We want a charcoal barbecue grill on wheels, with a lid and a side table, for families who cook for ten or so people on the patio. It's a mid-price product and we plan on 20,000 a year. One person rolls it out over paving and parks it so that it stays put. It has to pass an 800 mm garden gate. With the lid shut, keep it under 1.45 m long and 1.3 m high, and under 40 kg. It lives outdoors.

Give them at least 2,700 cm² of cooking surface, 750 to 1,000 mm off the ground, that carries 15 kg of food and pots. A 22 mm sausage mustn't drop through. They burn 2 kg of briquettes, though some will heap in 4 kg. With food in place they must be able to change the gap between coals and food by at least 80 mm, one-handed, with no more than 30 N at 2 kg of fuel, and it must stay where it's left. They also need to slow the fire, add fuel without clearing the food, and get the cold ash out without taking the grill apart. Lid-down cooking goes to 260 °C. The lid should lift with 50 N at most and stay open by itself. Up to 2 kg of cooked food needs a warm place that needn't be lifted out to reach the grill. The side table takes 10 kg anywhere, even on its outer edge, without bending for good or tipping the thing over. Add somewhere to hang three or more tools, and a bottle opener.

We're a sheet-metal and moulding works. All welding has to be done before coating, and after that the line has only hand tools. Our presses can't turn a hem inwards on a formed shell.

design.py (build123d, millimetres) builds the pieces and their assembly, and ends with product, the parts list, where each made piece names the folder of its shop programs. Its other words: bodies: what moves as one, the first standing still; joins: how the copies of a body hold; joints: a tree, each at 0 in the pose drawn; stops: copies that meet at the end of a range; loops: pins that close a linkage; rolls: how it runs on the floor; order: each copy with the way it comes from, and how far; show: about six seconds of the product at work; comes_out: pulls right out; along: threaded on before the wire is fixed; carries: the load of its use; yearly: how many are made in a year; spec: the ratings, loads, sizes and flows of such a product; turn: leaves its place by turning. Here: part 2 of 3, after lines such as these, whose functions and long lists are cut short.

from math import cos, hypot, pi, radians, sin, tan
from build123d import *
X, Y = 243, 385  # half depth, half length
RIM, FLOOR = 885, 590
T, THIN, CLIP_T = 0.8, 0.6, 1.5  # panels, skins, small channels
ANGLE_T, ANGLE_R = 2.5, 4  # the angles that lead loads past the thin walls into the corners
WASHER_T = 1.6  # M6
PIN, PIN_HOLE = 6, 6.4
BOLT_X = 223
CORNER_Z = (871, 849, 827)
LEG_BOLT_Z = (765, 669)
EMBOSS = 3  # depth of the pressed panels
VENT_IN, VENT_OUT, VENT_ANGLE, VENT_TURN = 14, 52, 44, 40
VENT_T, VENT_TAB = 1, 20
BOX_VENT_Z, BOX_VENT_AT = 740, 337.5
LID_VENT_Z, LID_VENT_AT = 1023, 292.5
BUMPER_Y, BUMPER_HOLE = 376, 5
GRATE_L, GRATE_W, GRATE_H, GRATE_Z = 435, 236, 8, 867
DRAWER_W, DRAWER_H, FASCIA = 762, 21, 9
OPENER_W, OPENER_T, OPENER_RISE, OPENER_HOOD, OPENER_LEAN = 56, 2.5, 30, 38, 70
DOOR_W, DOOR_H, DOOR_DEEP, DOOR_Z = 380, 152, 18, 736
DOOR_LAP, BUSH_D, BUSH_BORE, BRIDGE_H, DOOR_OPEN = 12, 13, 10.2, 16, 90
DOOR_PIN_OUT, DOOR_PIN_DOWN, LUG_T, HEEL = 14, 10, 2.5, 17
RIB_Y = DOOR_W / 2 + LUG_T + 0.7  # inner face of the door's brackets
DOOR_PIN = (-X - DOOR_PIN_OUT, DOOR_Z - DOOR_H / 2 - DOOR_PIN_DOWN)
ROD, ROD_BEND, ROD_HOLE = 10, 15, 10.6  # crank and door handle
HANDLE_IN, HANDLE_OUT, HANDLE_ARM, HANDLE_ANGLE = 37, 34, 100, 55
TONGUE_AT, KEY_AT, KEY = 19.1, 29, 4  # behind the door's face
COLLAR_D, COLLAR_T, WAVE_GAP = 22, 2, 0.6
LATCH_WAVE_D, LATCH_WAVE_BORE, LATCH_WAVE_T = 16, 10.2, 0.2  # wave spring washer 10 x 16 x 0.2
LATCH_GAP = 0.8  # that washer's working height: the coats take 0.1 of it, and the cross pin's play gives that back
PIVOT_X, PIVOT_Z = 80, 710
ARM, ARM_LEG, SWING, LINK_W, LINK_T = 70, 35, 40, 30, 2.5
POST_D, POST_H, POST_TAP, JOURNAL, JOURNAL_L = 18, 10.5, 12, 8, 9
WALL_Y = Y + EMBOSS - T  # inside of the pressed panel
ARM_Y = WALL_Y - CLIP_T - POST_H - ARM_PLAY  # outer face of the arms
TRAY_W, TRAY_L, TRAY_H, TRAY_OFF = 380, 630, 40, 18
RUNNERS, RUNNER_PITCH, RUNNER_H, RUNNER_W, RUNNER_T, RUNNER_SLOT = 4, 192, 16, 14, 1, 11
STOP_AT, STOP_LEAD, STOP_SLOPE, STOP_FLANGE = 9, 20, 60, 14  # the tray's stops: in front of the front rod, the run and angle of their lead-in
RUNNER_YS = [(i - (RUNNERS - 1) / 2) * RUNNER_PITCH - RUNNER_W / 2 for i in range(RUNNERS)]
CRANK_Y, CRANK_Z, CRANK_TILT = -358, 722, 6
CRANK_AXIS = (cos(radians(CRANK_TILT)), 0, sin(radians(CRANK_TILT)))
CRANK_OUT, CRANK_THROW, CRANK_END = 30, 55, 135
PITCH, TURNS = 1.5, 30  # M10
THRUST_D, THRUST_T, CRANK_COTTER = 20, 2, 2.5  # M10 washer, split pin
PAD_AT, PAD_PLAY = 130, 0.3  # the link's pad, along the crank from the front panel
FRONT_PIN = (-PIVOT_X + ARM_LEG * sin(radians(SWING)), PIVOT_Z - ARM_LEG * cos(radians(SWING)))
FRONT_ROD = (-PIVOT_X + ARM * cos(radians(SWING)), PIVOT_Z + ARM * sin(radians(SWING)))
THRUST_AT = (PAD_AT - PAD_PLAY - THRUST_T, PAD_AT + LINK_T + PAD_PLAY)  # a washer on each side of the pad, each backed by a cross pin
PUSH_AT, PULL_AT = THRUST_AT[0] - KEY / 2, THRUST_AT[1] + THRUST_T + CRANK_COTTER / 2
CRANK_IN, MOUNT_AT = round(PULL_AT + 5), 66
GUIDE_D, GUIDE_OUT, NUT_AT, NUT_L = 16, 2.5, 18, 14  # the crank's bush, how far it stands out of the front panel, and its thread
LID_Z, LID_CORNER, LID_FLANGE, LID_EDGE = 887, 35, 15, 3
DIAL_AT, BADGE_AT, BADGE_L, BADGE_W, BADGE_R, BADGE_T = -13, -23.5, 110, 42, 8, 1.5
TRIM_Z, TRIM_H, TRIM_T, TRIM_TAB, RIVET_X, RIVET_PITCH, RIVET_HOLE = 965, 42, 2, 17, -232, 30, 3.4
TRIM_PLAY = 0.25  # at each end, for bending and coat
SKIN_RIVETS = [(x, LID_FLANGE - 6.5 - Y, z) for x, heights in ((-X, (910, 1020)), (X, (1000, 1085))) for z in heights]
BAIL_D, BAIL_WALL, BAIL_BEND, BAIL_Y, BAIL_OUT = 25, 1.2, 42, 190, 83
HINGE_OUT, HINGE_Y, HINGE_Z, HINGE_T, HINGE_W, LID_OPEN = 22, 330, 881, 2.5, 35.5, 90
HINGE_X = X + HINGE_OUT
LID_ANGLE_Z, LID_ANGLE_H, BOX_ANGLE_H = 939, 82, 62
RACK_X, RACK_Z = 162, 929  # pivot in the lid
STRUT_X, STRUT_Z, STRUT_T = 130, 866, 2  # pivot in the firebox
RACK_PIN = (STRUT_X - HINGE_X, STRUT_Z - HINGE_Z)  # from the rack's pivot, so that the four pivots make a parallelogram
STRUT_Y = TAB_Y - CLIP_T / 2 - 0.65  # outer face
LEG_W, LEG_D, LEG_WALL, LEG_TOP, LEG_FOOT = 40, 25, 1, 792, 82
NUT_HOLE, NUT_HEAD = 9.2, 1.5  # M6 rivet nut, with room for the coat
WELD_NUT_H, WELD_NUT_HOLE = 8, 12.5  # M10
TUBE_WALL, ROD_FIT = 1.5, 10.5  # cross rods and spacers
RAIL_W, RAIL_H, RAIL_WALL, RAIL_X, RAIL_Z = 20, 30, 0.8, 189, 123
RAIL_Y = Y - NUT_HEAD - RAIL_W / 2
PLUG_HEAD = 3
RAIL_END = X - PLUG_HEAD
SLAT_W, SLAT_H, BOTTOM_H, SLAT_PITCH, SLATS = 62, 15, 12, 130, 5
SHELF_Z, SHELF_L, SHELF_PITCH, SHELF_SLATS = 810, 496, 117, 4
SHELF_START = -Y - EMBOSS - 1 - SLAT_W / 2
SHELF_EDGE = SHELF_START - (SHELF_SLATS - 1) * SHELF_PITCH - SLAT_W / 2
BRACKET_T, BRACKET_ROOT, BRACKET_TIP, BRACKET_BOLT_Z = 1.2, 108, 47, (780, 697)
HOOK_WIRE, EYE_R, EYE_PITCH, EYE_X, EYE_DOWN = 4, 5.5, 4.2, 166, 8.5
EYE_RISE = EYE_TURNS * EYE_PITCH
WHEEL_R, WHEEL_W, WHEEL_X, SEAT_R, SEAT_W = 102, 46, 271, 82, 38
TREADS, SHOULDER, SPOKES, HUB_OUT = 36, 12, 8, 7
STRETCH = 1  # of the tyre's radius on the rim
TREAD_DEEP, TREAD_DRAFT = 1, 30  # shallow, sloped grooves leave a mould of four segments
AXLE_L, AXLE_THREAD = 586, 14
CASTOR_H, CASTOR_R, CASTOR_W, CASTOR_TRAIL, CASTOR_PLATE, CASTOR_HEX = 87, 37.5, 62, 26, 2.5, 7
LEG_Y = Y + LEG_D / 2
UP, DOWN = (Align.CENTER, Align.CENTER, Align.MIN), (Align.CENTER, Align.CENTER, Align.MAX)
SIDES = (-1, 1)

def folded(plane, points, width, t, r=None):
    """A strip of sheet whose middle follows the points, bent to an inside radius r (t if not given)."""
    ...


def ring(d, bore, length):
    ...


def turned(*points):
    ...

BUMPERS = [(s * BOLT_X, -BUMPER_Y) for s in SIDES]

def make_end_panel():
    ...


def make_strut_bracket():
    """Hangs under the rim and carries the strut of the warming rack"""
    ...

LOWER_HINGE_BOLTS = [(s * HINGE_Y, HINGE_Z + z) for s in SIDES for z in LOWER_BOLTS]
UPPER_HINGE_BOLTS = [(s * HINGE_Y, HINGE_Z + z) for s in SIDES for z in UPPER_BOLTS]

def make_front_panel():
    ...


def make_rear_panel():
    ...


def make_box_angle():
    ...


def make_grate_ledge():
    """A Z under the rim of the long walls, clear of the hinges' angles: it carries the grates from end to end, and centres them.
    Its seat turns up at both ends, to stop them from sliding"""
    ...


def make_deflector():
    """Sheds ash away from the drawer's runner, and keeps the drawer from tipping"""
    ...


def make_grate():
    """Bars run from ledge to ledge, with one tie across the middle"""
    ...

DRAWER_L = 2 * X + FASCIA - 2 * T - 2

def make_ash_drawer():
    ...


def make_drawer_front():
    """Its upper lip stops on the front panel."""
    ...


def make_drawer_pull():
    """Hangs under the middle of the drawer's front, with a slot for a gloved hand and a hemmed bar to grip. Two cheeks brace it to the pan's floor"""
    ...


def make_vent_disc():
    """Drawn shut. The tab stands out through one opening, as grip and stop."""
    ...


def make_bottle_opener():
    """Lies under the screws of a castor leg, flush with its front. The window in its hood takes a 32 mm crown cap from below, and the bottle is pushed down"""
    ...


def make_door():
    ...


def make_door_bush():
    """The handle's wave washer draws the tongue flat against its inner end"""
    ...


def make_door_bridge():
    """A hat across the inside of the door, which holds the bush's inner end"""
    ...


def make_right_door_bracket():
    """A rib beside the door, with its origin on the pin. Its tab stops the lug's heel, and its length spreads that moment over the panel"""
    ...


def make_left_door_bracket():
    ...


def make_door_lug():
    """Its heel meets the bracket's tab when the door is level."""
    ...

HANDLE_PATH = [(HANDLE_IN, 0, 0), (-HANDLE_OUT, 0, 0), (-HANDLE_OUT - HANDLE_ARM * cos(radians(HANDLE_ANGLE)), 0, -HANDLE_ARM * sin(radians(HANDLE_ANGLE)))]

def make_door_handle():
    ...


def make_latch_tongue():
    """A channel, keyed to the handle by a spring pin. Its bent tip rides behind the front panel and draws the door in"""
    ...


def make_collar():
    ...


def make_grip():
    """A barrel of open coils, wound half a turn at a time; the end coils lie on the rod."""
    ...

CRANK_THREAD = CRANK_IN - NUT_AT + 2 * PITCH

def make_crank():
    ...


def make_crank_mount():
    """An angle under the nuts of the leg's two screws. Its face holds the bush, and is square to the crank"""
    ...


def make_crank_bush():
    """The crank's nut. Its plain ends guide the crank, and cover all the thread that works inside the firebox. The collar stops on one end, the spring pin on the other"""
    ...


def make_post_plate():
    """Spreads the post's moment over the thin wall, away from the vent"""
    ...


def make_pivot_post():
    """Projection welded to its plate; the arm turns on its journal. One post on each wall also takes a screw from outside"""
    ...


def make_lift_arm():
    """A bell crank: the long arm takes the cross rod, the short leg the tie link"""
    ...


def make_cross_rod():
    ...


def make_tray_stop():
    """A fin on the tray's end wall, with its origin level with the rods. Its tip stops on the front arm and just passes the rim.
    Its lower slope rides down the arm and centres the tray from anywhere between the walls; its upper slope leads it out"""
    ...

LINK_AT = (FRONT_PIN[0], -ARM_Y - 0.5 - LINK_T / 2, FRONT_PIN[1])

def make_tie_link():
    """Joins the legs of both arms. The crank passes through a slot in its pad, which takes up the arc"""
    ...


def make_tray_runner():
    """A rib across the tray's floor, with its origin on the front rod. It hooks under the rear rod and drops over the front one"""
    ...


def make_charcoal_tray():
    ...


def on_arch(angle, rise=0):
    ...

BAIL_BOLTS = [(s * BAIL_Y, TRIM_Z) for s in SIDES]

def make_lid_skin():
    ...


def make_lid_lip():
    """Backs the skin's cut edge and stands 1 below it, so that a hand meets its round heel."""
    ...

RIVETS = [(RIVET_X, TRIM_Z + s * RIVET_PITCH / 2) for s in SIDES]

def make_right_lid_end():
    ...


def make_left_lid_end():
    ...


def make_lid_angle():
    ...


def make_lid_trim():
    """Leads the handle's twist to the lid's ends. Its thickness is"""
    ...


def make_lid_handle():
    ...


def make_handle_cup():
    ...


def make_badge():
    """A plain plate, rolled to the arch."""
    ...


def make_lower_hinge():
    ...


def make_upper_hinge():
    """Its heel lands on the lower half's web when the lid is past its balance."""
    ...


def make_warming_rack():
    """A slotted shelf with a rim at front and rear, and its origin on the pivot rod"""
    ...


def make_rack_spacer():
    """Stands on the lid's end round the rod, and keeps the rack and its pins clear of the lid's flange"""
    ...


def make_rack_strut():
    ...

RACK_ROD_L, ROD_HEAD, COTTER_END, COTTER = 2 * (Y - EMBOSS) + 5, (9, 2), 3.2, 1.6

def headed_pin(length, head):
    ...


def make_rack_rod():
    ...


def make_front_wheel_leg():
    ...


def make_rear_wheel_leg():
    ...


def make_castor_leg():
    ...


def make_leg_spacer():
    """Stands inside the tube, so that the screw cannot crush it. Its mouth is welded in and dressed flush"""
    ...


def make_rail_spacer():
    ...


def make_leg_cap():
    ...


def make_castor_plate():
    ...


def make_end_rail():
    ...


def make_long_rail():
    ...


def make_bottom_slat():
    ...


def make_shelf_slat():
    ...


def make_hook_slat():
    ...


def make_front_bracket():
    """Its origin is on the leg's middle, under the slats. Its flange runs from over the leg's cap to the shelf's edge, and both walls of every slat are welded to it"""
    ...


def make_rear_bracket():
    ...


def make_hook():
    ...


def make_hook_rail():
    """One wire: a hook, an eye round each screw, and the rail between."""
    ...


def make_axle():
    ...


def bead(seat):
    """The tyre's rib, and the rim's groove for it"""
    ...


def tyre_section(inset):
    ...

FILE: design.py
def make_wheel():
    """The spoked centre. Its long hub points to -z and is the spacer from the leg."""
    hub, w, inner = X + 0.5 - WHEEL_X, SEAT_W / 2, SEAT_R - 3.2
    with BuildPart() as wheel:
        with BuildSketch():
            with PolarLocations((SEAT_R + 4) / 2, SPOKES):
                Rectangle(SEAT_R - 8, 2.4)
        extrude(amount=-hub, both=True, taper=0.6)
        add(turned((0, hub + 3), (10, hub + 3), (inner - 20, 3 - w), (SEAT_R - 1, 3 - w), (SEAT_R - 1, w - 3), (inner - 20, w - 3), (18, HUB_OUT - 2), (0, HUB_OUT - 2)), mode=Mode.INTERSECT)
        with BuildSketch(Plane.XZ) as section:  # hub, web and rim
            Polygon((5.2, 0), (5.45, hub), (8.2, hub), (8.7, -1.5), (inner, -1.5), (inner + 0.35, -w), (SEAT_R - 0.2, -w), (SEAT_R, 0),
                    (SEAT_R - 0.2, w), (inner + 0.35, w), (inner, 1.5), (8.7, 1.5), (8.6, HUB_OUT), (5.3, HUB_OUT), align=None)
            fillet(section.vertices().filter_by(lambda v: 1 < abs(v.Y) < 2), 1.2)
        revolve(axis=Axis.Z)
        fillet(wheel.edges().filter_by(GeomType.LINE).filter_by(lambda e: 1 < abs(e.center().Z) < 2 and e.length > SEAT_R / 2), 0.8)
        add(bead(SEAT_R), mode=Mode.SUBTRACT)
        with BuildSketch() as windows:
            with PolarLocations(50, SPOKES, 180 / SPOKES):
                Polygon((-20, -5), (18, -20), (18, 20), (-20, 5), align=None)
            fillet(windows.vertices(), 4)
        extrude(amount=2, both=True, mode=Mode.SUBTRACT)
    return wheel.part


def make_tyre():
    """Solid rubber, stretched over the rim. Each pitch of the tread has a diamond, two hexagons and two arrows on the shoulders."""
    diamond = [(0, -7.2), (4, 0), (0, 7.2), (-4, 0)]
    hexagon = [(1.4, 0), (5, -6.5), (7, -6.5), (9.4, 0), (7, 6.5), (5, 6.5)]
    arrow = [(-4.8, 0), (-2.4, -7), (5, -7), (2.6, 0), (5, 7), (-2.4, 7)]
    crown = Plane.ZY.offset(-WHEEL_R).location
    shoulder = Pos(WHEEL_R - SHOULDER, 0, WHEEL_W / 2 - SHOULDER) * Rot(0, -14, 0) * Plane.ZY.offset(-SHOULDER).location
    with BuildPart() as blocks:
        for outline, place in ((diamond, crown), (hexagon, Rot(0, 0, 180 / TREADS) * crown), (arrow, shoulder)):
            with BuildSketch(place):
                Polygon(*outline, align=None)
            extrude(amount=3, taper=-TREAD_DRAFT)
        mirror(about=Plane.XY)
        add(tyre_section(0), mode=Mode.INTERSECT)
    with BuildPart() as tyre:
        add(tyre_section(TREAD_DEEP))
        add(bead(SEAT_R - STRETCH))
        with PolarLocations(0, TREADS):
            add(blocks.part)
    return tyre.part


# ---- Bought parts

def make_screw(d, length):
    head, high = {5: (9.5, 3.7), 6: (12, 4.6)}[d]
    with BuildPart() as screw:
        Cylinder(head / 2, high, align=UP)
        fillet(screw.edges().sort_by(Axis.Z)[-1], 0.55 * high)
        Cylinder(d / 2, length, align=DOWN)
        chamfer(screw.edges().sort_by(Axis.Z)[0], 0.6)
        with BuildSketch(Plane.XY.offset(high)):
            Rectangle(d, d / 5)
            Rectangle(d / 5, d)
        extrude(amount=-0.55 * high, mode=Mode.SUBTRACT)
    return screw.part


def make_nut(d, flats, high, flange=0, crown=0):
    with BuildPart() as nut:
        with BuildSketch():
            RegularPolygon(flats / 2, 6, major_radius=False)
        extrude(amount=high)
        if flange:
            Cylinder(flange / 2, 1.5, align=UP)
        if crown:
            Cylinder(0.46 * flats, crown, align=UP)
        Cylinder(d / 2, 20, align=UP, mode=Mode.SUBTRACT)
    return nut.part


def make_rivet_nut():
    return turned((3.6, NUT_HEAD), (6.5, NUT_HEAD), (6.5, 0), (4.45, 0), (4.45, -13.9), (3, -13.9), (3, -7.4), (3.6, -7.4))


def make_blind_rivet(grip):
    back = -grip
    return turned((1, 1.3), (2.4, 1), (3.35, 0.45), (3.35, 0), (1.6, 0), (1.6, back), (2.3, back), (2.3, back - 1.5), (1.7, back - 3.2), (0, back - 3.2), (0, 0.4), (1, 0.4))


def make_latch_washer():
    """Three waves, pressed from a free height of 1.23 to push with 30 N."""
    rise = (LATCH_GAP - LATCH_WAVE_T) / 2
    turns = [radians(a) for a in range(0, 360, 10)]
    rims = [Edge.make_spline([(d / 2 * cos(a), d / 2 * sin(a), rise + rise * cos(3 * a)) for a in turns], periodic=True) for d in (LATCH_WAVE_BORE, LATCH_WAVE_D)]
    with BuildPart() as washer:
        extrude(Face.make_surface_from_curves(*rims), amount=LATCH_WAVE_T, dir=(0, 0, 1))
    return washer.part


def make_r_clip():
    """The straight leg runs along x through a 6 mm pin; the wavy leg springs over the pin."""
    wire, loop, bend, y = 1.2, 2.9, 2.4, 4.2
    over = (PIN + wire) / 2
    x = ((over + bend) ** 2 - y ** 2) ** 0.5
    back = -x - ((bend + loop) ** 2 - (y - loop) ** 2) ** 0.5
    f, g = loop / (loop + bend), over / (over + bend)
    with BuildPart() as clip:
        with BuildLine() as path:
            arc = Line((10, 0), (back, 0))
            for point in ((back - f * (x + back), loop + f * (y - loop)), (-g * x, g * y), (g * x, g * y), (x + 0.77 * bend, y - 0.64 * bend)):
                arc = TangentArc(arc @ 1, point, tangent=arc % 1)
        with BuildSketch(Plane.YZ.offset(10)):
            Circle(wire / 2)
        sweep(path=path.line)
    return clip.part


def make_split_pin(shaft, d, length):
    """Opened behind the shaft. The half-round wire is drawn flat"""
    wire, wide = 0.4 * d, d / 2
    with BuildPart() as pin:
        with Locations((-shaft / 2 - 0.9 * d, 0, -wide / 2)):
            add(ring(1.7 * d, 0.9 * d, wide))
        for s, tail in zip(SIDES, (length - shaft - 0.7, length - shaft + 1.8)):
            bend = Vector(shaft / 2 + 0.8, s * (wire / 2 + 0.02))
            add(folded(Plane.XY, [(-shaft / 2 - 0.4 * d, bend.Y), bend, bend + Vector(tail, 0).rotate(Axis.Z, 60 * s)], wide, wire))
    return pin.part


def make_rail_plug():
    """Its ribs are drawn as one plain shank"""
    with BuildPart() as plug:
        for wall, length in ((0, PLUG_HEAD), (RAIL_WALL, -10)):
            with BuildSketch():
                RectangleRounded(RAIL_W - 2 * wall, RAIL_H - 2 * wall, 2 * RAIL_WALL - wall)
            extrude(amount=length)
        Box(RAIL_W - 5, RAIL_H - 5, 10, align=DOWN, mode=Mode.SUBTRACT)
    return plug.part


def make_bumper():
    r, high = BUMPER_HOLE / 2, LID_Z - RIM
    return turned((0, high), (4, high), (5, 0), (r, 0), (r, -T), (r + 0.7, -T), (r - 1, -4), (0, -4))


def make_thermometer():
    return turned((0, -50), (2, -48), (2, -14), (4, -14), (4, 0), (40, 0), (40, 3), (36, 11), (32, 15), (28, 15), (28, 11), (0, 11))


def make_dial():
    """The pointer is drawn fast on it"""
    with BuildPart() as dial:
        Cylinder(28, 1, align=UP)
        with Locations((0, 0, 1)):
            with PolarLocations(23, 13, -135, 270, endpoint=True):
                Box(6, 1, 0.8, mode=Mode.SUBTRACT)
            Cylinder(3, 1.5, align=UP)
            Box(20, 1.5, 1.5, rotation=(0, 0, 135), align=(Align.MIN, Align.CENTER, Align.MIN))
    return dial.part


def make_castor_stem():
    with BuildPart() as stem:
        Cylinder(ROD / 2, 15, align=UP)
        Cylinder(ROD / 2, 30, align=DOWN)
        with BuildSketch():
            RegularPolygon(8, 6, major_radius=False)
        extrude(amount=-CASTOR_HEX)
    return stem.part


CASTOR_AXLE, CASTOR_GAP = Location((CASTOR_TRAIL, 0, CASTOR_R - CASTOR_H), (90, 0, 0)), 19


def make_castor_hood():
    with BuildPart() as hood:
        with BuildSketch(CASTOR_AXLE):
            Circle(CASTOR_R + 3)
            Rectangle(200, 200, rotation=35, align=(Align.CENTER, Align.MAX), mode=Mode.SUBTRACT)
        extrude(amount=CASTOR_W / 2 - 7, both=True)
        with Locations((0, 0, -CASTOR_HEX - 0.2)):
            Cylinder(11, CASTOR_R, align=DOWN)
        with Locations((CASTOR_TRAIL + 29, 0, -17)):  # the brake's pedal, drawn fast on the hood
            Box(20, 30, 3.5)
        with Locations(CASTOR_AXLE):
            Cylinder(22, CASTOR_GAP)
            with Locations(*[(0, 0, s * (CASTOR_W + CASTOR_GAP) / 4) for s in SIDES]):
                Cylinder(CASTOR_R + 1, (CASTOR_W - CASTOR_GAP) / 2, mode=Mode.SUBTRACT)
            Cylinder(3.1, CASTOR_W, mode=Mode.SUBTRACT)
        Cylinder(ROD / 2 + 0.1, 30.2, align=DOWN, mode=Mode.SUBTRACT)
    return hood.part


def make_castor_wheels():
    """Both wheels and their axle are drawn as one"""
    with BuildPart() as wheels:
        with Locations(CASTOR_AXLE):
            Cylinder(CASTOR_R, CASTOR_W)
            fillet(wheels.edges().filter_by(GeomType.CIRCLE), 10)
            Cylinder(CASTOR_R, CASTOR_GAP + 0.6, mode=Mode.SUBTRACT)
            Cylinder(3, CASTOR_W)
    return wheels.part


def make_label():
    with BuildPart() as label:
        with BuildSketch():
            RectangleRounded(34, 65, 2)
        extrude(amount=0.2)
    return label.part


# ---- Places

def at(x, y, z, way=(0, 0, 1)):
    return Plane((x, y, z), x_dir=(0, 1, 0) if Vector(way).X else (1, 0, 0), z_dir=way).location


FRONT, REAR, NEAR, FAR, ABOVE, BELOW = (-1, 0, 0), (1, 0, 0), (0, -1, 0), (0, 1, 0), (0, 0, 1), (0, 0, -1)
BOTH = (Location(), Rot(0, 0, 180))
CRANK = Plane((-X, CRANK_Y, CRANK_Z), x_dir=NEAR, z_dir=CRANK_AXIS).location
DOOR_FACE = -X - DOOR_DEEP - 0.1  # room for the coat
STRUT_TOP = (RACK_X + RACK_PIN[0], RACK_Z + RACK_PIN[1])
VENTS = [(s, y, z, a) for y, z, angles in ((Y + EMBOSS, BOX_VENT_Z, (BOX_VENT_AT, BOX_VENT_AT)), (Y - EMBOSS, LID_VENT_Z, (LID_VENT_AT, -LID_VENT_AT))) for s, a in zip(SIDES, angles)]

if __name__ == "__main__":
    screw12, screw16, screw20, screw35, screw40 = (make_screw(6, length) for length in (12, 16, 20, 35, 40))
    nut, weld_nut, rivet_nut = make_nut(6, 10, 6, flange=14.2), make_nut(ROD, 17, WELD_NUT_H), make_rivet_nut()
    long_pin, short_pin, clip, split_pin = headed_pin(40, (10, 2)), headed_pin(10, (10, 2)), make_r_clip(), make_split_pin(PIN, COTTER, 12)
    collar, grip, spring_pin, washer = make_collar(), make_grip(), ring(KEY, 2.4, 24), ring(THRUST_D, ROD_FIT, THRUST_T)

    def each(piece, places):
        return [place * piece for place in places]

    def through_corners(y, heights, way, angles=()):
        """From the front corner at the wheels, round the rear. angles: the corners that have one under their nuts."""
        corners = [(end, s * BOLT_X) for end in BOTH for s in SIDES]
        return [end * at(x, ANGLE_T * (i in angles) - y, z, way) for i, (end, x) in enumerate(corners) for z in heights]

    def rear_corners(x, y, z):
        return [Pos(x, -y, z), Pos(x, y, z) * Rot(180, 0, 0)]

    leg_screws = through_corners(Y + LEG_D, LEG_BOLT_Z, NEAR)
    vents = [at(0, s * y, z, (0, s, 0)) * Rot(0, 0, a) for s, y, z, a in VENTS]
    discs = [v * Pos(0, 0, -T - VENT_T) for v in vents]
    posts = [end * at(s * PIVOT_X, -WALL_Y, PIVOT_Z, FAR) * Rot(0, 0, 90 - 90 * s) for end in BOTH for s in SIDES]
    front_rod = Pos(FRONT_ROD[0], 0, FRONT_ROD[1])
    handle = Pos(DOOR_FACE, 0, DOOR_Z)
    grip_on_handle = handle * at(*HANDLE_PATH[2], Vector(HANDLE_PATH[1]) - Vector(HANDLE_PATH[2])) * Pos(0, 0, 3)
    lid_pins = [at(HINGE_X, s * (HINGE_Y + HINGE_W / 2), HINGE_Z, (0, s, 0)) * Rot(0, 0, 180) for s in SIDES]

    door_pins = [at(DOOR_PIN[0], s * DOOR_W / 2, DOOR_PIN[1], (0, -s, 0)) for s in SIDES]
    link_pins = [at(FRONT_PIN[0] + x, LINK_T - ARM_Y, FRONT_PIN[1], FAR) for x in (0, 2 * PIVOT_X)]
    strut_pins = [at(STRUT_X, s * (STRUT_Y - STRUT_T), STRUT_Z, (0, -s, 0)) for s in SIDES] + [at(STRUT_TOP[0], s * STRUT_Y, STRUT_TOP[1], (0, s, 0)) for s in SIDES]
    rack_rod = at(RACK_X, EMBOSS - Y, RACK_Z, NEAR)
    wheels = [at(s * WHEEL_X, -LEG_Y, WHEEL_R, (s, 0, 0)) for s in SIDES]
    castors = [Pos(s * BOLT_X, LEG_Y, CASTOR_H) * Rot(0, 0, 90) for s in SIDES]
    slats = [at(0, SHELF_START - i * SHELF_PITCH, SHELF_Z, BELOW) for i in range(SHELF_SLATS)]
    hooks = Pos(0, SHELF_EDGE - WASHER_T - HOOK_WIRE / 2, SHELF_Z - EYE_DOWN)
    bail = [at(-X - TRIM_T, y, z, FRONT) for y, z in BAIL_BOLTS]

    assembly = Compound(children=[
        *each(make_end_panel(), BOTH),  # End panel
        Location() * make_front_panel(),  # Front panel-1
        BOTH[1] * make_rear_panel(),  # Rear panel-1
        *each(make_grate_ledge(), BOTH),  # Grate ledge
        *each(make_deflector(), BOTH),  # Deflector
        *each(make_strut_bracket(), [Pos(STRUT_X, 0, 0) * end for end in BOTH]),  # Strut bracket

        *each(make_box_angle(), rear_corners(X - T, Y - 2 * T, CORNER_Z[1])),  # Box angle
        *each(screw12, through_corners(Y, CORNER_Z, NEAR)),  # Corner screw
        *each(nut, through_corners(Y - 2 * T, CORNER_Z, FAR, angles=(1, 2))),  # Corner nut
        *each(make_grate(), [Pos(0, i * (GRATE_W + 1), GRATE_Z + GRATE_H) for i in (-1, 0, 1)]),  # Grate
        Pos(DRAWER_L / 2 - X - FASCIA + T, 0, FLOOR + T) * make_ash_drawer(),  # Ash drawer-1
        Location() * make_drawer_front(),  # Drawer front-1
        Pos(-X - FASCIA, 0, FLOOR) * make_drawer_pull(),  # Drawer pull-1
        *each(make_vent_disc(), discs),  # Vent disc
        *each(make_screw(5, 10), vents),  # Vent screw
        *each(ring(10, 5.3, 0.5), [d * Pos(0, 0, -0.5) for d in discs]),  # Wave washer
        *each(make_nut(5, 8, 5), [d * Pos(0, 0, -5 - WAVE_GAP) for d in discs]),  # Vent nut
        *each(make_bumper(), [end * Pos(x, y, RIM) for end in BOTH for x, y in BUMPERS]),  # Bumper

        at(DOOR_FACE, 0, DOOR_Z, REAR) * make_door(),  # Door-1
        at(DOOR_FACE + T, 0, DOOR_Z, REAR) * make_door_bush(),  # Door bush-1
        at(DOOR_FACE + T, 0, DOOR_Z, REAR) * make_door_bridge(),  # Door bridge-1
        Pos(DOOR_PIN[0], -RIB_Y, DOOR_PIN[1]) * make_right_door_bracket(),  # Right door bracket-1
        Pos(DOOR_PIN[0], RIB_Y, DOOR_PIN[1]) * make_left_door_bracket(),  # Left door bracket-1
        *each(make_door_lug(), [Pos(DOOR_PIN[0], s * (DOOR_W + LUG_T) / 2, DOOR_PIN[1]) for s in SIDES]),  # Door lug
        *each(short_pin, door_pins),  # Door pin
        *each(clip, [p * Pos(0, 0, COTTER_END - 10) for p in door_pins]),  # Door clip
        handle * make_door_handle(),  # Door handle-1
        handle * Pos(TONGUE_AT, 0, 0) * make_latch_tongue(),  # Latch tongue-1
        handle * at(KEY_AT, -12, 0, FAR) * spring_pin,  # Spring pin-1
        handle * at(0, 0, 0, FRONT) * make_latch_washer(),  # Latch washer-1
        handle * at(-LATCH_GAP, 0, 0, FRONT) * collar,  # Collar-1
        grip_on_handle * grip,  # Grip-1

        CRANK * make_crank(),  # Crank-1
        CRANK * Pos(0, 0, -GUIDE_OUT - COLLAR_T) * collar,  # Collar-2
        CRANK * Pos(CRANK_THROW, 0, 3 - CRANK_END) * grip,  # Grip-2
        CRANK * at(0, -12, PUSH_AT, FAR) * spring_pin,  # Spring pin-2
        *each(washer, [CRANK * Pos(0, 0, z) for z in THRUST_AT]),  # Thrust washer
        CRANK * Pos(0, 0, PULL_AT) * Rot(0, 0, 90) * make_split_pin(ROD, CRANK_COTTER, 16),  # Crank split pin-1
        Pos(-X, CRANK_Y, CRANK_Z) * make_crank_mount(),  # Crank mount-1
        CRANK * Pos(0, 0, -GUIDE_OUT) * make_crank_bush(),  # Crank bush-1
        *each(make_post_plate(), posts),  # Post plate
        *each(make_pivot_post(), [p * Pos(0, 0, CLIP_T) for p in posts]),  # Pivot post
        *each(screw12, [p * at(0, 0, -T, BELOW) for p in posts[::2]]),  # Post screw
        *each(make_lift_arm(), [Pos(a * PIVOT_X, b * (ARM_Y - LINK_T / 2), PIVOT_Z) * Rot(0, -SWING, 0) for a in SIDES for b in SIDES]),  # Lift arm
        *each(make_cross_rod(), [at(FRONT_ROD[0] + x, -ARM_Y, FRONT_ROD[1], FAR) for x in (0, 2 * PIVOT_X)]),  # Cross rod
        *each(make_tray_stop(), [front_rod * Pos(-STOP_AT, 0, 0) * end * Pos(0, TRAY_L / 2, 0) for end in BOTH[::-1]]),  # Tray stop
        Pos(LINK_AT) * make_tie_link(),  # Tie link-1
        *each(short_pin, link_pins),  # Link pin
        *each(split_pin, [p * Pos(0, 0, COTTER_END - 10) for p in link_pins]),  # Link split pin
        *each(make_tray_runner(), [front_rod * Pos(0, y, 0) for y in RUNNER_YS]),  # Tray runner
        front_rod * Pos(TRAY_OFF, 0, RUNNER_H) * make_charcoal_tray(),  # Charcoal tray-1

        Location() * make_lid_skin(),  # Lid skin-1
        *each(make_lid_lip(), BOTH),  # Lid lip
        Location() * make_right_lid_end(),  # Right lid end-1
        Location() * make_left_lid_end(),  # Left lid end-1
        *each(make_lid_angle(), rear_corners(X - THIN, Y - T, LID_ANGLE_Z)),  # Lid angle
        Location() * make_lid_trim(),  # Lid trim-1
        *each(make_blind_rivet(TRIM_T + TRIM_PLAY + T), [at(x, s * (Y + TRIM_PLAY + TRIM_T), z, (0, s, 0)) for s in SIDES for x, z in RIVETS]),  # Blind rivet
        *each(make_blind_rivet(THIN + T), [at(x, -s * y, z, (x / X, 0, 0)) for x, y, z in SKIN_RIVETS for s in SIDES]),  # Skin rivet
        *each(make_rack_spacer(), [at(RACK_X, s * (Y - EMBOSS - T), RACK_Z, (0, -s, 0)) for s in SIDES]),  # Rack spacer
        on_arch(BADGE_AT) * make_badge(),  # Badge-1
        on_arch(DIAL_AT, EMBOSS) * make_thermometer(),  # Thermometer-1
        on_arch(DIAL_AT, EMBOSS + 11) * make_dial(),  # Thermometer dial-1
        on_arch(DIAL_AT, EMBOSS - THIN - 0.05) * at(0, 0, 0, BELOW) * make_nut(8, 13, 6.8),  # Thermometer nut-1
        Pos(-X - TRIM_T - THIN, 0, TRIM_Z) * make_lid_handle(),  # Lid handle-1
        *each(make_handle_cup(), bail),  # Handle cup
        *each(ring(BAIL_D - 2 * BAIL_WALL - 0.1, 6, 12), [p * Pos(0, 0, THIN) for p in bail]),  # Tube insert
        *each(ring(18, 6.4, WASHER_T), [at(THIN - X, y, z, REAR) for y, z in BAIL_BOLTS]),  # Handle washer
        *each(screw12, [at(THIN + WASHER_T - X, y, z, REAR) for y, z in BAIL_BOLTS]),  # Handle screw
        *each(make_lower_hinge(), [Pos(HINGE_X, s * HINGE_Y, HINGE_Z) for s in SIDES]),  # Lower hinge
        *each(screw16, [at(X + HINGE_T, y, z, REAR) for y, z in LOWER_HINGE_BOLTS]),  # Lower hinge screw
        *each(nut, [at(X - T - ANGLE_T, y, z, FRONT) for y, z in LOWER_HINGE_BOLTS]),  # Lower hinge nut
        *each(make_upper_hinge(), [Pos(HINGE_X, s * HINGE_Y, HINGE_Z) for s in SIDES]),  # Upper hinge
        *each(screw16, [at(X + HINGE_T, y, z, REAR) for y, z in UPPER_HINGE_BOLTS]),  # Upper hinge screw
        *each(nut, [at(X - THIN - ANGLE_T, y, z, FRONT) for y, z in UPPER_HINGE_BOLTS]),  # Upper hinge nut
        *each(long_pin, lid_pins),  # Lid pin
        *each(clip, [p * Pos(0, 0, COTTER_END - 40) for p in lid_pins]),  # Lid clip
        Pos(RACK_X, 0, RACK_Z) * make_warming_rack(),  # Warming rack-1
        rack_rod * make_rack_rod(),  # Rack rod-1
        rack_rod * Pos(0, 0, COTTER_END - RACK_ROD_L) * clip,  # Rod clip-1
        *each(make_rack_strut(), [Plane((STRUT_X, s * (STRUT_Y - STRUT_T), STRUT_Z), (RACK_X - HINGE_X, 0, RACK_Z - HINGE_Z), (0, s, 0)).location for s in SIDES]),  # Rack strut
        *each(short_pin, strut_pins),  # Strut pin
        *each(split_pin, [p * Pos(0, 0, COTTER_END - 10) for p in strut_pins[:2]]),  # Strut split pin
        *each(clip, [p * Pos(0, 0, COTTER_END - 10) for p in strut_pins[2:]]),  # Strut clip

        Pos(-BOLT_X, -LEG_Y, 0) * make_front_wheel_leg(),  # Front wheel leg-1
        Pos(BOLT_X, -LEG_Y, 0) * make_rear_wheel_leg(),  # Rear wheel leg-1
        *each(make_castor_leg(), [Pos(s * BOLT_X, LEG_Y, 0) for s in SIDES]),  # Castor leg
        *each(make_leg_cap(), [Pos(a * BOLT_X, b * LEG_Y, LEG_TOP) for b in SIDES for a in SIDES]),  # Leg cap
        *each(make_leg_spacer(), through_corners(Y, LEG_BOLT_Z, NEAR)),  # Leg spacer
        *each(screw40, leg_screws[:2]),  # Mount screw
        *each(screw35, leg_screws[2:6]),  # Leg screw
        *each(screw40, [p * Pos(0, 0, OPENER_T) for p in leg_screws[6:]]),  # Opener screw
        Location((OPENER_W / 2 - X, Y + LEG_D, 0), (0, 0, -90)) * make_bottle_opener(),  # Bottle opener-1
        *each(nut, through_corners(Y - 2 * T, LEG_BOLT_Z, FAR, angles=(0,))),  # Leg nut
        *each(rivet_nut, [at(a * BOLT_X, b * Y, RAIL_Z, (0, -b, 0)) for b in SIDES for a in SIDES]),  # Rail rivet nut
        *each(rivet_nut, [at(s * X, -LEG_Y, z, (s, 0, 0)) for s in SIDES for z in BRACKET_BOLT_Z]),  # Bracket rivet nut
        at(BOLT_X, Y, 328, NEAR) * make_label(),  # Label-1
        *each(make_end_rail(), [end * Pos(0, -RAIL_Y, RAIL_Z) for end in BOTH]),  # End rail
        *each(make_rail_spacer(), through_corners(Y - NUT_HEAD, [RAIL_Z], FAR)),  # Rail spacer
        *each(make_rail_plug(), [at(a * RAIL_END, b * RAIL_Y, RAIL_Z, (a, 0, 0)) for a in SIDES for b in SIDES]),  # Rail plug
        *each(make_long_rail(), [Pos(s * RAIL_X, 0, RAIL_Z) for s in SIDES]),  # Long rail
        *each(make_bottom_slat(), [Pos(0, (i - SLATS // 2) * SLAT_PITCH, RAIL_Z + RAIL_H / 2) for i in range(SLATS)]),  # Bottom slat
        *each(screw35, [at(a * BOLT_X, b * (RAIL_Y - RAIL_W / 2), RAIL_Z, (0, -b, 0)) for b in SIDES for a in SIDES]),  # Rail screw
        at(0, -LEG_Y, WHEEL_R, REAR) * make_axle(),  # Axle-1
        *each(make_wheel(), wheels),  # Wheel
        *each(make_tyre(), wheels),  # Tyre
        *each(washer, [w * Pos(0, 0, HUB_OUT + 0.5) for w in wheels]),  # Wheel washer
        *each(make_nut(ROD, 16, 8.4, crown=11.4), [w * Pos(0, 0, HUB_OUT + 2.5) for w in wheels]),  # Wheel nut
        *each(make_castor_plate(), [Pos(s * BOLT_X, LEG_Y, CASTOR_H + WELD_NUT_H) for s in SIDES]),  # Castor plate
        *each(weld_nut, castors),  # Weld nut
        *each(make_castor_stem(), castors),  # Castor stem
        *each(make_castor_hood(), castors),  # Castor hood
        *each(make_castor_wheels(), castors),  # Castor wheels
        Pos(-X - NUT_HEAD, -LEG_Y, SHELF_Z - SLAT_H) * make_front_bracket(),  # Front bracket-1
        Pos(X + NUT_HEAD, -LEG_Y, SHELF_Z - SLAT_H) * make_rear_bracket(),  # Rear bracket-1
        *each(screw20, [at(s * (X + NUT_HEAD + BRACKET_T), -LEG_Y, z, (s, 0, 0)) for s in SIDES for z in BRACKET_BOLT_Z]),  # Bracket screw
        *each(make_shelf_slat(), slats[:-1]),  # Shelf slat
        slats[-1] * make_hook_slat(),  # Hook slat-1
        hooks * make_hook_rail(),  # Hook rail-1
        *each(make_hook(), [hooks * Pos(s * (EYE_X + EYE_R) / 3, HOOK_WIRE - EYE_RISE, 0) for s in SIDES]),  # Hook
        *each(screw20, [hooks * at(s * EYE_X, -EYE_RISE - HOOK_WIRE / 2, 0, NEAR) for s in SIDES]),  # Hook screw
        *each(make_nut(6, 10, 5.2, crown=7), [hooks * at(s * EYE_X, HOOK_WIRE / 2 + WASHER_T + T, 0, FAR) for s in SIDES]),  # Hook nut
        *each(ring(12, 6.4, WASHER_T), [hooks * at(s * EYE_X, HOOK_WIRE / 2, 0, FAR) for s in SIDES]),  # Hook washer
    ])


def named(piece, *numbers):
    """Copies by name: named("Grate", 1, 3) is Grate-1, Grate-2 and Grate-3."""
    return [f"{piece}-{n}" for n in range(numbers[0], numbers[-1] + 1)]

def pairs(first, second, how):
    return [[a, b, how] for a in first for b in second]


def in_turn(first, second, how):
    return [[a, b, how] for a, b in zip(first, second)]


def put(copies, way=None, travel=60):
    copies = [copies] if isinstance(copies, str) else copies
    return {"put": copies, "from": list(way), "travel": travel} if way else {"put": copies}


def opened(copies):
    return {"put": copies, "in_place": "opened"}


def group(name, *steps):
    return {"group": name, "steps": list(steps)}


def both_ends(piece, first, each_end, ways=(NEAR, FAR), travel=60):
    return [put(named(piece, first + i * each_end, first + (i + 1) * each_end - 1), way, travel) for i, way in enumerate(ways)]


def corner_nuts(piece, count):
    """The nuts of each corner come down through the open top and round the rim."""
    return [{"put": named(piece, i * count + 1, (i + 1) * count), "path": [[0, 12 * b, 0], [68 * a, 0, 0], [0, 40 * b, 0], [0, 0, 300]]}
            for i, (a, b) in enumerate(((1, 1), (-1, 1), (-1, -1), (1, -1)))]


def under_ledge(copies, off):
    """On the rear wall they come up from below the grate's ledge, off from their seat."""
    return {"put": copies, "path": [[-off, 0, 0], [0, 0, -60], [-60, 0, 0]]}

def vent_steps(n, outside, inside):
    return [put(f"Vent disc-{n}", inside), put(f"Vent screw-{n}", outside), put(f"Wave washer-{n}", inside), put(f"Vent nut-{n}", inside)]


def hinge(name, on, point, axis=FAR, **more):
    return {"name": name, "type": "hinge", "on": on, "moves": name, "at": list(point), "axis": list(axis), **more}


BLACK, STEEL, ZINC, CHROME = "#1b1c1e paint", "stainless steel", "zinc steel", "chrome"
HEATPROOF = "#1b1c1e heat-resistant paint"  # silicone powder, good for 550 C, on firebox, lid and lift; what the embers lie on is enamelled
MADE = {
    ("steel DC01", HEATPROOF): ["End panel", "Front panel", "Rear panel", "Grate ledge", "Deflector", "Strut bracket", "Vent disc", "Door", "Door bridge",
                                "Post plate", "Lift arm", "Right lid end", "Left lid end", "Lower hinge", "Upper hinge"],
    ("structural steel S355", HEATPROOF): ["Box angle", "Lid angle", "Crank mount", "Tie link", "Right door bracket", "Left door bracket", "Door lug"],
    ("mild steel S235", HEATPROOF): ["Door bush", "Cross rod", "Rack spacer"],
    ("cold-heading steel C10C", HEATPROOF): ["Pivot post"],
    ("stainless steel 304", HEATPROOF): ["Crank bush"],
    ("steel DC01", "black enamel"): ["Charcoal tray", "Tray runner", "Tray stop", "Ash drawer", "Drawer front", "Drawer pull"],
    ("steel DC01", BLACK): ["Castor plate", "Leg cap", "Bottom slat", "Shelf slat", "Hook slat", "Front bracket", "Rear bracket"],
    ("mild steel S235", BLACK): ["Front wheel leg", "Rear wheel leg", "Castor leg", "Leg spacer", "End rail", "Long rail", "Rail spacer", "Axle"],
    ("structural steel S355", CHROME): ["Crank"],
    ("mild steel S235", CHROME): ["Door handle", "Grip", "Hook rail", "Hook", "Rack rod"],
    ("steel DC01", CHROME): ["Collar", "Latch tongue", "Rack strut"],
    ("stainless steel 430", STEEL): ["Lid skin", "Lid lip", "Lid trim", "Badge", "Handle cup", "Bottle opener", "Warming rack"],
    ("stainless steel 304", STEEL): ["Lid handle"],
    ("cast iron", "black enamel"): ["Grate"],
    ("PP", "black plastic"): ["Wheel"],
    ("rubber EPDM", "#3a3a38 rubber"): ["Tyre"],
}


def bought(name, material="mild steel", finish=ZINC, thread=None, **more):
    """thread: diameter, pitch, from z, to z, and whether it is male."""
    if thread:
        d, pitch, start, end, male = thread
        more["threads"] = [{"male": male, "d": d, "pitch": pitch, "from": [0, 0, start], "to": [0, 0, end]}]
    return {"bought": name, "material": material, "finish": finish, **more}


CASTOR, GAUGE = "braked double-wheel castor, 75 mm, M10 x 15 stem, 75 kg", "bimetal lid thermometer 80 mm, 400 C, M8 stud"
BOUGHT = [
    ({"bought": "ISO7045 M6x12"}, ["Corner screw", "Post screw", "Handle screw"]),
    ({"bought": "ISO7045 M6x16"}, ["Lower hinge screw", "Upper hinge screw"]),
    ({"bought": "ISO7045 M6x20"}, ["Hook screw", "Bracket screw"]),
    ({"bought": "ISO7045 M6x35"}, ["Leg screw", "Rail screw"]),
    ({"bought": "ISO7045 M6x40"}, ["Mount screw", "Opener screw"]),
    ({"bought": "ISO7045 M5x10"}, ["Vent screw"]),
    ({"bought": "DIN137 M5"}, ["Wave washer"]),  # 1 high when free and pressed to 0.6, but drawn flat
    (bought("wave spring washer 10 x 16 x 0.2, for 10 mm shaft, 30 N", "stainless spring steel 301", STEEL, flexible=True), ["Latch washer"]),
    ({"bought": "ISO7040 M6"}, ["Hook nut"]),
    ({"bought": "ISO4032 M8"}, ["Thermometer nut"]),
    ({"bought": "ISO7040 M10"}, ["Wheel nut"]),
    ({"bought": "ISO7089 M6"}, ["Hook washer"]),
    ({"bought": "ISO7089 M10"}, ["Wheel washer"]),
    ({"bought": "ISO7089 M10", "material": "brass C260", "finish": "brass"}, ["Thrust washer"]),
    (bought("large or penny washer ISO7093 M6, 18 x 1.6, zinc steel"), ["Handle washer"]),
    (bought("serrated flange nut M6, class 8, zinc plated, DIN 6923", thread=(6, 1, 0, 6, False)), ["Corner nut", "Lower hinge nut", "Upper hinge nut", "Leg nut"]),
    (bought("all-metal lock nut M5, DIN 980", thread=(5, 0.8, 0, 5, False)), ["Vent nut"]),
    (bought("hexagon weld nut M10, DIN 929", finish=BLACK, thread=(ROD, PITCH, 0, WELD_NUT_H, False)), ["Weld nut"]),
    (bought("blind rivet nut M6, flat head, sheet 0.5-3, steel", thread=(6, 1, -7.4, -13.9, False)), ["Rail rivet nut", "Bracket rivet nut"]),
    (bought("weld-in threaded tube insert M6, for tube 25 x 1.2", "stainless steel 304", STEEL, (6, 1, 0, 12, False)), ["Tube insert"]),
    (bought("stainless blind rivet 3.2 x 6, dome, grip 0.5 to 3", "stainless steel 304", STEEL, set=True), ["Skin rivet"]),
    (bought("stainless blind rivet 3.2 x 8, dome, grip 3 to 5", "stainless steel 304", STEEL, set=True), ["Blind rivet"]),
    (bought("clevis pin ISO2341 B 6 x 40, 1.6 mm cross hole, zinc-plated"), ["Lid pin"]),
    (bought("stainless clevis pin 6 x 10, 1.6 mm cross hole", "stainless steel 304", STEEL), ["Door pin", "Link pin", "Strut pin"]),
    (bought("opened split pin ISO1234 1.6 x 12, in 6 mm pin, stainless A2", "stainless steel 304", STEEL, flexible=True), ["Link split pin", "Strut split pin"]),
    (bought("opened split pin ISO1234 2.5 x 16, in 10 mm pin, stainless A2", "stainless steel 304", STEEL, flexible=True), ["Crank split pin"]),
    (bought("stainless spring cotter (R-clip) 1.2 x 23, for a 6 mm pin", "stainless spring steel 301", STEEL, flexible=True), ["Door clip", "Lid clip", "Rod clip", "Strut clip"]),
    (bought("stainless spring pin ISO8752 4 x 24", "stainless spring steel 301", STEEL), ["Spring pin"]),
    (bought("push-in bumper 10 x 2, for a 5 mm hole", "silicone", "black rubber"), ["Bumper"]),
    (bought("ribbed tube end plug, for tube 30 x 20 x 0.8", "polyethylene", "black plastic"), ["Rail plug"]),
    (bought("self-adhesive label 34 x 65", "PET", "white plastic"), ["Label"]),
    (bought(GAUGE, "stainless steel 304", STEEL, (8, 1.25, 0, -14, True), grams=70), ["Thermometer"]),
    (bought(GAUGE, "aluminium", "white paint"), ["Thermometer dial"]),
    (bought(CASTOR, thread=(ROD, PITCH, 0, 15, True)), ["Castor stem"]),
    (bought(CASTOR, "PA6", "black plastic", grams=70), ["Castor hood"]),
    (bought(CASTOR, "PA6", "black plastic", grams=102), ["Castor wheels"]),
]
THREADS = {
    "Crank": [(True, ROD, PITCH, CRANK_IN, CRANK_IN - CRANK_THREAD)],
    "Crank bush": [(False, ROD, PITCH, GUIDE_OUT + NUT_AT, GUIDE_OUT + NUT_AT + NUT_L)],
    "Axle": [(True, ROD, PITCH, s * AXLE_L / 2, s * (AXLE_L / 2 - AXLE_THREAD)) for s in SIDES],
    "Pivot post": [(False, 6, 1, 0, POST_TAP)],
}
PIECES = {name: {"folder": name.lower().replace(" ", "_"), "material": material, "finish": finish} for (material, finish), names in MADE.items() for name in names}
for name, threads in THREADS.items():
    PIECES[name]["threads"] = [{"male": male, "d": d, "pitch": pitch, "from": [0, 0, a], "to": [0, 0, b]} for male, d, pitch, a, b in threads]
VENT_NAMES = ["right inlet", "left inlet", "right outlet", "left outlet"]
LID_ENDS = ["Right lid end-1", "Left lid end-1"]
LEGS = ["Front wheel leg-1", "Rear wheel leg-1", "Castor leg-1", "Castor leg-2"]
DOOR_BRACKETS = ["Right door bracket-1", "Left door bracket-1"]
SHELF = named("Shelf slat", 1, 3) + ["Hook slat-1"]
OUTWARD = [-v for v in CRANK_AXIS]
GRIP_WAY = [-cos(radians(HANDLE_ANGLE)), 0, -sin(radians(HANDLE_ANGLE))]

product = {
    "name": "Charcoal grill cart",
    "yearly": 20000,
    "pieces": PIECES | {name: entry for entry, names in BOUGHT for name in names},
    "bodies": {
        "frame": ["End panel-1"],
        "lid": ["Lid skin-1", "Right lid end-1", "Left lid end-1", "Lid trim-1", "Badge-1", "Thermometer-1", "Thermometer dial-1", "Thermometer nut-1", "Lid handle-1", "Rack rod-1", "Rod clip-1",
                *[c for p in ("Handle cup", "Tube insert", "Handle washer", "Handle screw", "Upper hinge", "Lid angle", "Lid lip", "Rack spacer") for c in named(p, 1, 2)], *named("Skin rivet", 1, 8),
                *[c for p in ("Blind rivet", "Upper hinge screw", "Upper hinge nut") for c in named(p, 1, 4)],
                *[c for p in ("Vent screw", "Wave washer", "Vent nut") for c in named(p, 3, 4)]],
        "rack": ["Warming rack-1", *named("Strut pin", 3, 4), *named("Strut clip", 1, 2)],
        "right strut": ["Rack strut-1"],
        "left strut": ["Rack strut-2"],
        **{name: [f"Vent disc-{i + 1}"] for i, name in enumerate(VENT_NAMES)},
        "door": ["Door-1", "Door bush-1", "Door bridge-1", *named("Door lug", 1, 2)],
        "latch": ["Door handle-1", "Latch tongue-1", "Spring pin-1", "Latch washer-1", "Collar-1", "Grip-1"],
        "crank": ["Crank-1", "Collar-2", "Grip-2", "Spring pin-2", *named("Thrust washer", 1, 2), "Crank split pin-1"],
        "lift": [*named("Lift arm", 1, 2), "Cross rod-1"],
        "rear arms": [*named("Lift arm", 3, 4), "Cross rod-2"],
        "link": ["Tie link-1", *named("Link pin", 1, 2), *named("Link split pin", 1, 2)],
        "tray": ["Charcoal tray-1", *named("Tray runner", 1, RUNNERS), *named("Tray stop", 1, 2)],
        "drawer": ["Ash drawer-1", "Drawer front-1", "Drawer pull-1"],
        "front wheel": ["Wheel-1", "Tyre-1"],
        "rear wheel": ["Wheel-2", "Tyre-2"],
        **{f"{side} {part}": [f"Castor {piece}-{i + 1}"] for i, side in enumerate(("front", "rear")) for part, piece in (("swivel", "hood"), ("castor", "wheels"))},
    },
    "joins": [
        # spot and projection welds
        *in_turn(named("Deflector", 1, 2), named("End panel", 1, 2), "weld"),
        *in_turn(named("Strut bracket", 1, 2), named("End panel", 1, 2), "weld"),
        *in_turn(named("Grate ledge", 1, 2), ["Front panel-1", "Rear panel-1"], "weld"),
        *pairs(DOOR_BRACKETS, ["Front panel-1"], "weld"),
        *pairs([*named("Door lug", 1, 2), "Door bridge-1"], ["Door-1"], "weld"),
        *pairs(named("Post plate", 1, 2), ["End panel-1"], "weld"),
        *pairs(named("Post plate", 3, 4), ["End panel-2"], "weld"),
        *in_turn(named("Pivot post", 1, 4), named("Post plate", 1, 4), "weld"),
        *pairs(named("Tray runner", 1, RUNNERS) + named("Tray stop", 1, 2), ["Charcoal tray-1"], "weld"),
        *in_turn(named("Lid angle", 1, 2) + named("Rack spacer", 1, 2), 2 * LID_ENDS, "weld"),
        *pairs(["Badge-1", *named("Lid lip", 1, 2)], ["Lid skin-1"], "weld"),
        *in_turn(named("Weld nut", 1, 2), named("Castor plate", 1, 2), "weld"),
        *pairs(named("Hook", 1, 2), ["Hook rail-1"], "weld"),
        *pairs(["Drawer pull-1", "Ash drawer-1"], ["Drawer front-1"], "weld"),
        ["Drawer pull-1", "Ash drawer-1", "weld"],
        # arc welds
        *pairs(["Door bush-1"], ["Door-1", "Door bridge-1"], "weld"),
        ["Crank bush-1", "Crank mount-1", "weld"],
        *pairs(["Collar-1", "Grip-1"], ["Door handle-1"], "weld"),
        *pairs(["Collar-2", "Grip-2"], ["Crank-1"], "weld"),
        *pairs(named("Lift arm", 1, 2), ["Cross rod-1"], "weld"),
        *pairs(named("Lift arm", 3, 4), ["Cross rod-2"], "weld"),
        *in_turn(named("Castor plate", 1, 2), LEGS[2:], "weld"),
        *in_turn(named("Leg cap", 1, 4), LEGS, "weld"),
        *in_turn(named("Leg spacer", 1, 8), [LEGS[i] for i in (0, 0, 1, 1, 3, 3, 2, 2)], "weld"),
        *in_turn(named("Rail spacer", 1, 4), [f"End rail-{n}" for n in (1, 1, 2, 2)], "weld"),
        *pairs(named("End rail", 1, 2) + named("Bottom slat", 1, SLATS), named("Long rail", 1, 2), "weld"),
        *pairs(SHELF, ["Front bracket-1", "Rear bracket-1"], "weld"),
        *pairs(named("Tube insert", 1, 2), ["Lid handle-1"], "weld"),
        # without welding
        *in_turn(named("Rail rivet nut", 1, 4), LEGS, "crimp"),  # a rivet nut's shank is pulled into a bulge behind the wall, which is not drawn
        *in_turn(named("Bracket rivet nut", 1, 4), [LEGS[0], LEGS[0], LEGS[1], LEGS[1]], "crimp"),
        *in_turn(named("Tyre", 1, 2), named("Wheel", 1, 2), "snap"),  # stretched over the rim until its rib lies in the groove
        *pairs(named("Bumper", 1, 2), ["End panel-1"], "snap"),
        *pairs(named("Bumper", 3, 4), ["End panel-2"], "snap"),
        *pairs(named("Grate", 1, 3), named("Grate ledge", 1, 2), "rests"),
        *pairs(named("Blind rivet", 1, 2), ["Right lid end-1", "Lid trim-1"], "stake"),  # set by pulling the mandrel
        *pairs(named("Blind rivet", 3, 4), ["Left lid end-1", "Lid trim-1"], "stake"),
        *in_turn(named("Skin rivet", 1, 8), 4 * LID_ENDS, "stake"),
        *pairs(named("Skin rivet", 1, 8), ["Lid skin-1"], "stake"),
        *in_turn(named("Rail plug", 1, 4), 2 * named("End rail", 1, 2), "press"),
        *in_turn(named("Spring pin", 1, 2), ["Door handle-1", "Crank-1"], "press"),
        ["Label-1", "Castor leg-2", "glue"],
    ],
    "joints": [
        hinge("lid", "frame", (HINGE_X, 0, HINGE_Z), range=[0, LID_OPEN], holds_by="hand"),
        hinge("rack", "lid", (RACK_X, 0, RACK_Z)),
        *[hinge(name, "frame", (STRUT_X, s * STRUT_Y, STRUT_Z)) for name, s in zip(("right strut", "left strut"), SIDES)],
        *[hinge(name, "frame" if i < 2 else "lid", (0, s * y, z), (0, -s, 0), range=[0, VENT_TURN], holds_by=[f"Wave washer-{i + 1}", f"Vent disc-{i + 1}"])
          for i, (name, (s, y, z, a)) in enumerate(zip(VENT_NAMES, VENTS))],
        hinge("door", "frame", (DOOR_PIN[0], 0, DOOR_PIN[1]), NEAR, range=[0, DOOR_OPEN], after={"latch": 90}, holds_by="hand"),
        hinge("latch", "door", (DOOR_FACE, 0, DOOR_Z), REAR, holds_by=["Latch washer-1", "Door-1"]),
        hinge("crank", "frame", (-X, CRANK_Y, CRANK_Z), CRANK_AXIS, type="screw", pitch=PITCH, range=[-360 * TURNS, 0]),
        hinge("lift", "frame", (-PIVOT_X, 0, PIVOT_Z), NEAR),
        hinge("rear arms", "frame", (PIVOT_X, 0, PIVOT_Z), NEAR),
        hinge("link", "lift", (FRONT_PIN[0], -ARM_Y, FRONT_PIN[1]), NEAR),
        hinge("tray", "lift", (FRONT_ROD[0], 0, FRONT_ROD[1]), NEAR),  # to be emptied, it is raised at the front and drawn off the rear rod
        {"name": "drawer", "type": "slide", "on": "frame", "moves": "drawer", "at": [0, 0, FLOOR], "axis": list(FRONT), "range": [0, DRAWER_L], "comes_out": True},
        *[joint for side, s in zip(("front", "rear"), SIDES) for joint in (
            hinge(f"{side} wheel", "frame", (s * WHEEL_X, -LEG_Y, WHEEL_R), REAR),
            hinge(f"{side} swivel", "frame", (s * BOLT_X, LEG_Y, CASTOR_H), ABOVE),
            hinge(f"{side} castor", f"{side} swivel", (s * BOLT_X, LEG_Y + CASTOR_TRAIL, CASTOR_R), REAR))],
    ],
    "loops": [
        *[{"between": ["rack", name], "at": [STRUT_TOP[0], s * STRUT_Y, STRUT_TOP[1]], "axis": list(FAR)} for name, s in zip(("right strut", "left strut"), SIDES)],
        {"between": ["link", "rear arms"], "at": [FRONT_PIN[0] + 2 * PIVOT_X, -ARM_Y, FRONT_PIN[1]], "axis": list(FAR)},
        {"between": ["tray", "rear arms"], "type": "slot", "at": [FRONT_ROD[0] + 2 * PIVOT_X, 0, FRONT_ROD[1]], "axis": list(FAR), "along": list(REAR)},
        {"between": ["link", "crank"], "type": "slot", "at": list((CRANK * Pos(0, 0, PAD_AT + LINK_T / 2)).position), "axis": list(CRANK_AXIS), "along": [-CRANK_AXIS[2], 0, CRANK_AXIS[0]]},
    ],
    "rolls": {"along": list(FAR), "wheels": [[f"{side} {part}", f"{piece}-{i + 1}"] for i, side in enumerate(("front", "rear")) for part, piece in (("wheel", "Tyre"), ("castor", "Castor wheels"))]},
    "stops": [
        {"joint": "lid", "at": 0, "between": ["Right lid end-1", "Bumper-1"]},
        {"joint": "lid", "at": LID_OPEN, "between": ["Upper hinge-1", "Lower hinge-1"]},
        {"joint": "door", "at": 0, "between": ["Door-1", "Front panel-1"]},
        {"joint": "door", "at": DOOR_OPEN, "between": ["Door lug-1", "Right door bracket-1"]},
        {"joint": "crank", "at": 0, "between": ["Collar-2", "Crank bush-1"]},
        {"joint": "crank", "at": -360 * TURNS, "between": ["Spring pin-2", "Crank bush-1"]},
        {"joint": "drawer", "at": 0, "between": ["Drawer front-1", "Front panel-1"]},
        *[{"joint": name, "at": a, "between": [f"Vent disc-{i + 1}", wall]}
          for i, (name, wall) in enumerate(zip(VENT_NAMES, ["End panel-1", "End panel-2", "Right lid end-1", "Left lid end-1"])) for a in (0, VENT_TURN)],
    ],
    "order": [
        *[group(f"post {n}", put(f"Post plate-{n}"), put(f"Pivot post-{n}", FAR if n < 3 else NEAR)) for n in range(1, 5)],
        *[group(f"end {n}", put(f"End panel-{n}"), put([f"Deflector-{n}", f"Strut bracket-{n}"], inside), put(f"@post {2 * n - 1}", inside), put(f"@post {2 * n}", inside),
                put(f"Post screw-{n}", outside), *vent_steps(n, outside, inside))
          for n, outside, inside in ((1, NEAR, FAR), (2, FAR, NEAR))],
        group("front arms", put("Cross rod-1"), *both_ends("Lift arm", 1, 1)),
        group("rear arms", put("Cross rod-2"), *both_ends("Lift arm", 3, 1)),
        group("lift", put("Tie link-1"), put("@front arms", FAR), put("@rear arms", FAR), put(named("Link pin", 1, 2), FAR), opened(named("Link split pin", 1, 2))),
        group("tray", put("Charcoal tray-1"), put(named("Tray runner", 1, RUNNERS), BELOW), *both_ends("Tray stop", 1, 1)),
        group("mount", put("Crank mount-1"), put("Crank bush-1", OUTWARD, 90)),
        group("crank", put("Crank-1"), put("Collar-2", CRANK_AXIS, 140), put("Grip-2", OUTWARD, 100)),
        group("door", put("Door-1"), put("Door bush-1", REAR), put("Door bridge-1", REAR), *both_ends("Door lug", 1, 1)),
        group("handle", put("Door handle-1"), put("Collar-1", REAR), put("Grip-1", GRIP_WAY, 100), put("Latch washer-1", REAR)),
        group("front", put("Front panel-1"), put("Grate ledge-1", REAR), put(DOOR_BRACKETS, FRONT),
              put("@mount", CRANK_AXIS), put("@crank", OUTWARD, 150), put("Spring pin-2", (CRANK_AXIS[2], 0, -CRANK_AXIS[0])), put("Thrust washer-1", CRANK_AXIS),
              put("@door", FRONT), *both_ends("Door pin", 1, 1, (FAR, NEAR)), put(named("Door clip", 1, 2), FRONT),
              put("@handle", FRONT), put("Latch tongue-1", REAR), put("Spring pin-1", FAR)),
        group("rear", put("Rear panel-1"), put("Grate ledge-2", FRONT), under_ledge(named("Box angle", 1, 2), 2),
              put(named("Lower hinge", 1, 2), REAR), put(named("Lower hinge screw", 1, 4), REAR), under_ledge(named("Lower hinge nut", 1, 4), 11)),
        put("@end 1"), put("@lift", FAR), put("@front", FRONT, 200), put("@rear", REAR, 100), put("@end 2", FAR),
        {"put": ["Thrust washer-2"], "path": [[15 * v for v in CRANK_AXIS], [0, 20, 0], [0, 0, 200]]}, opened(["Crank split pin-1"]),
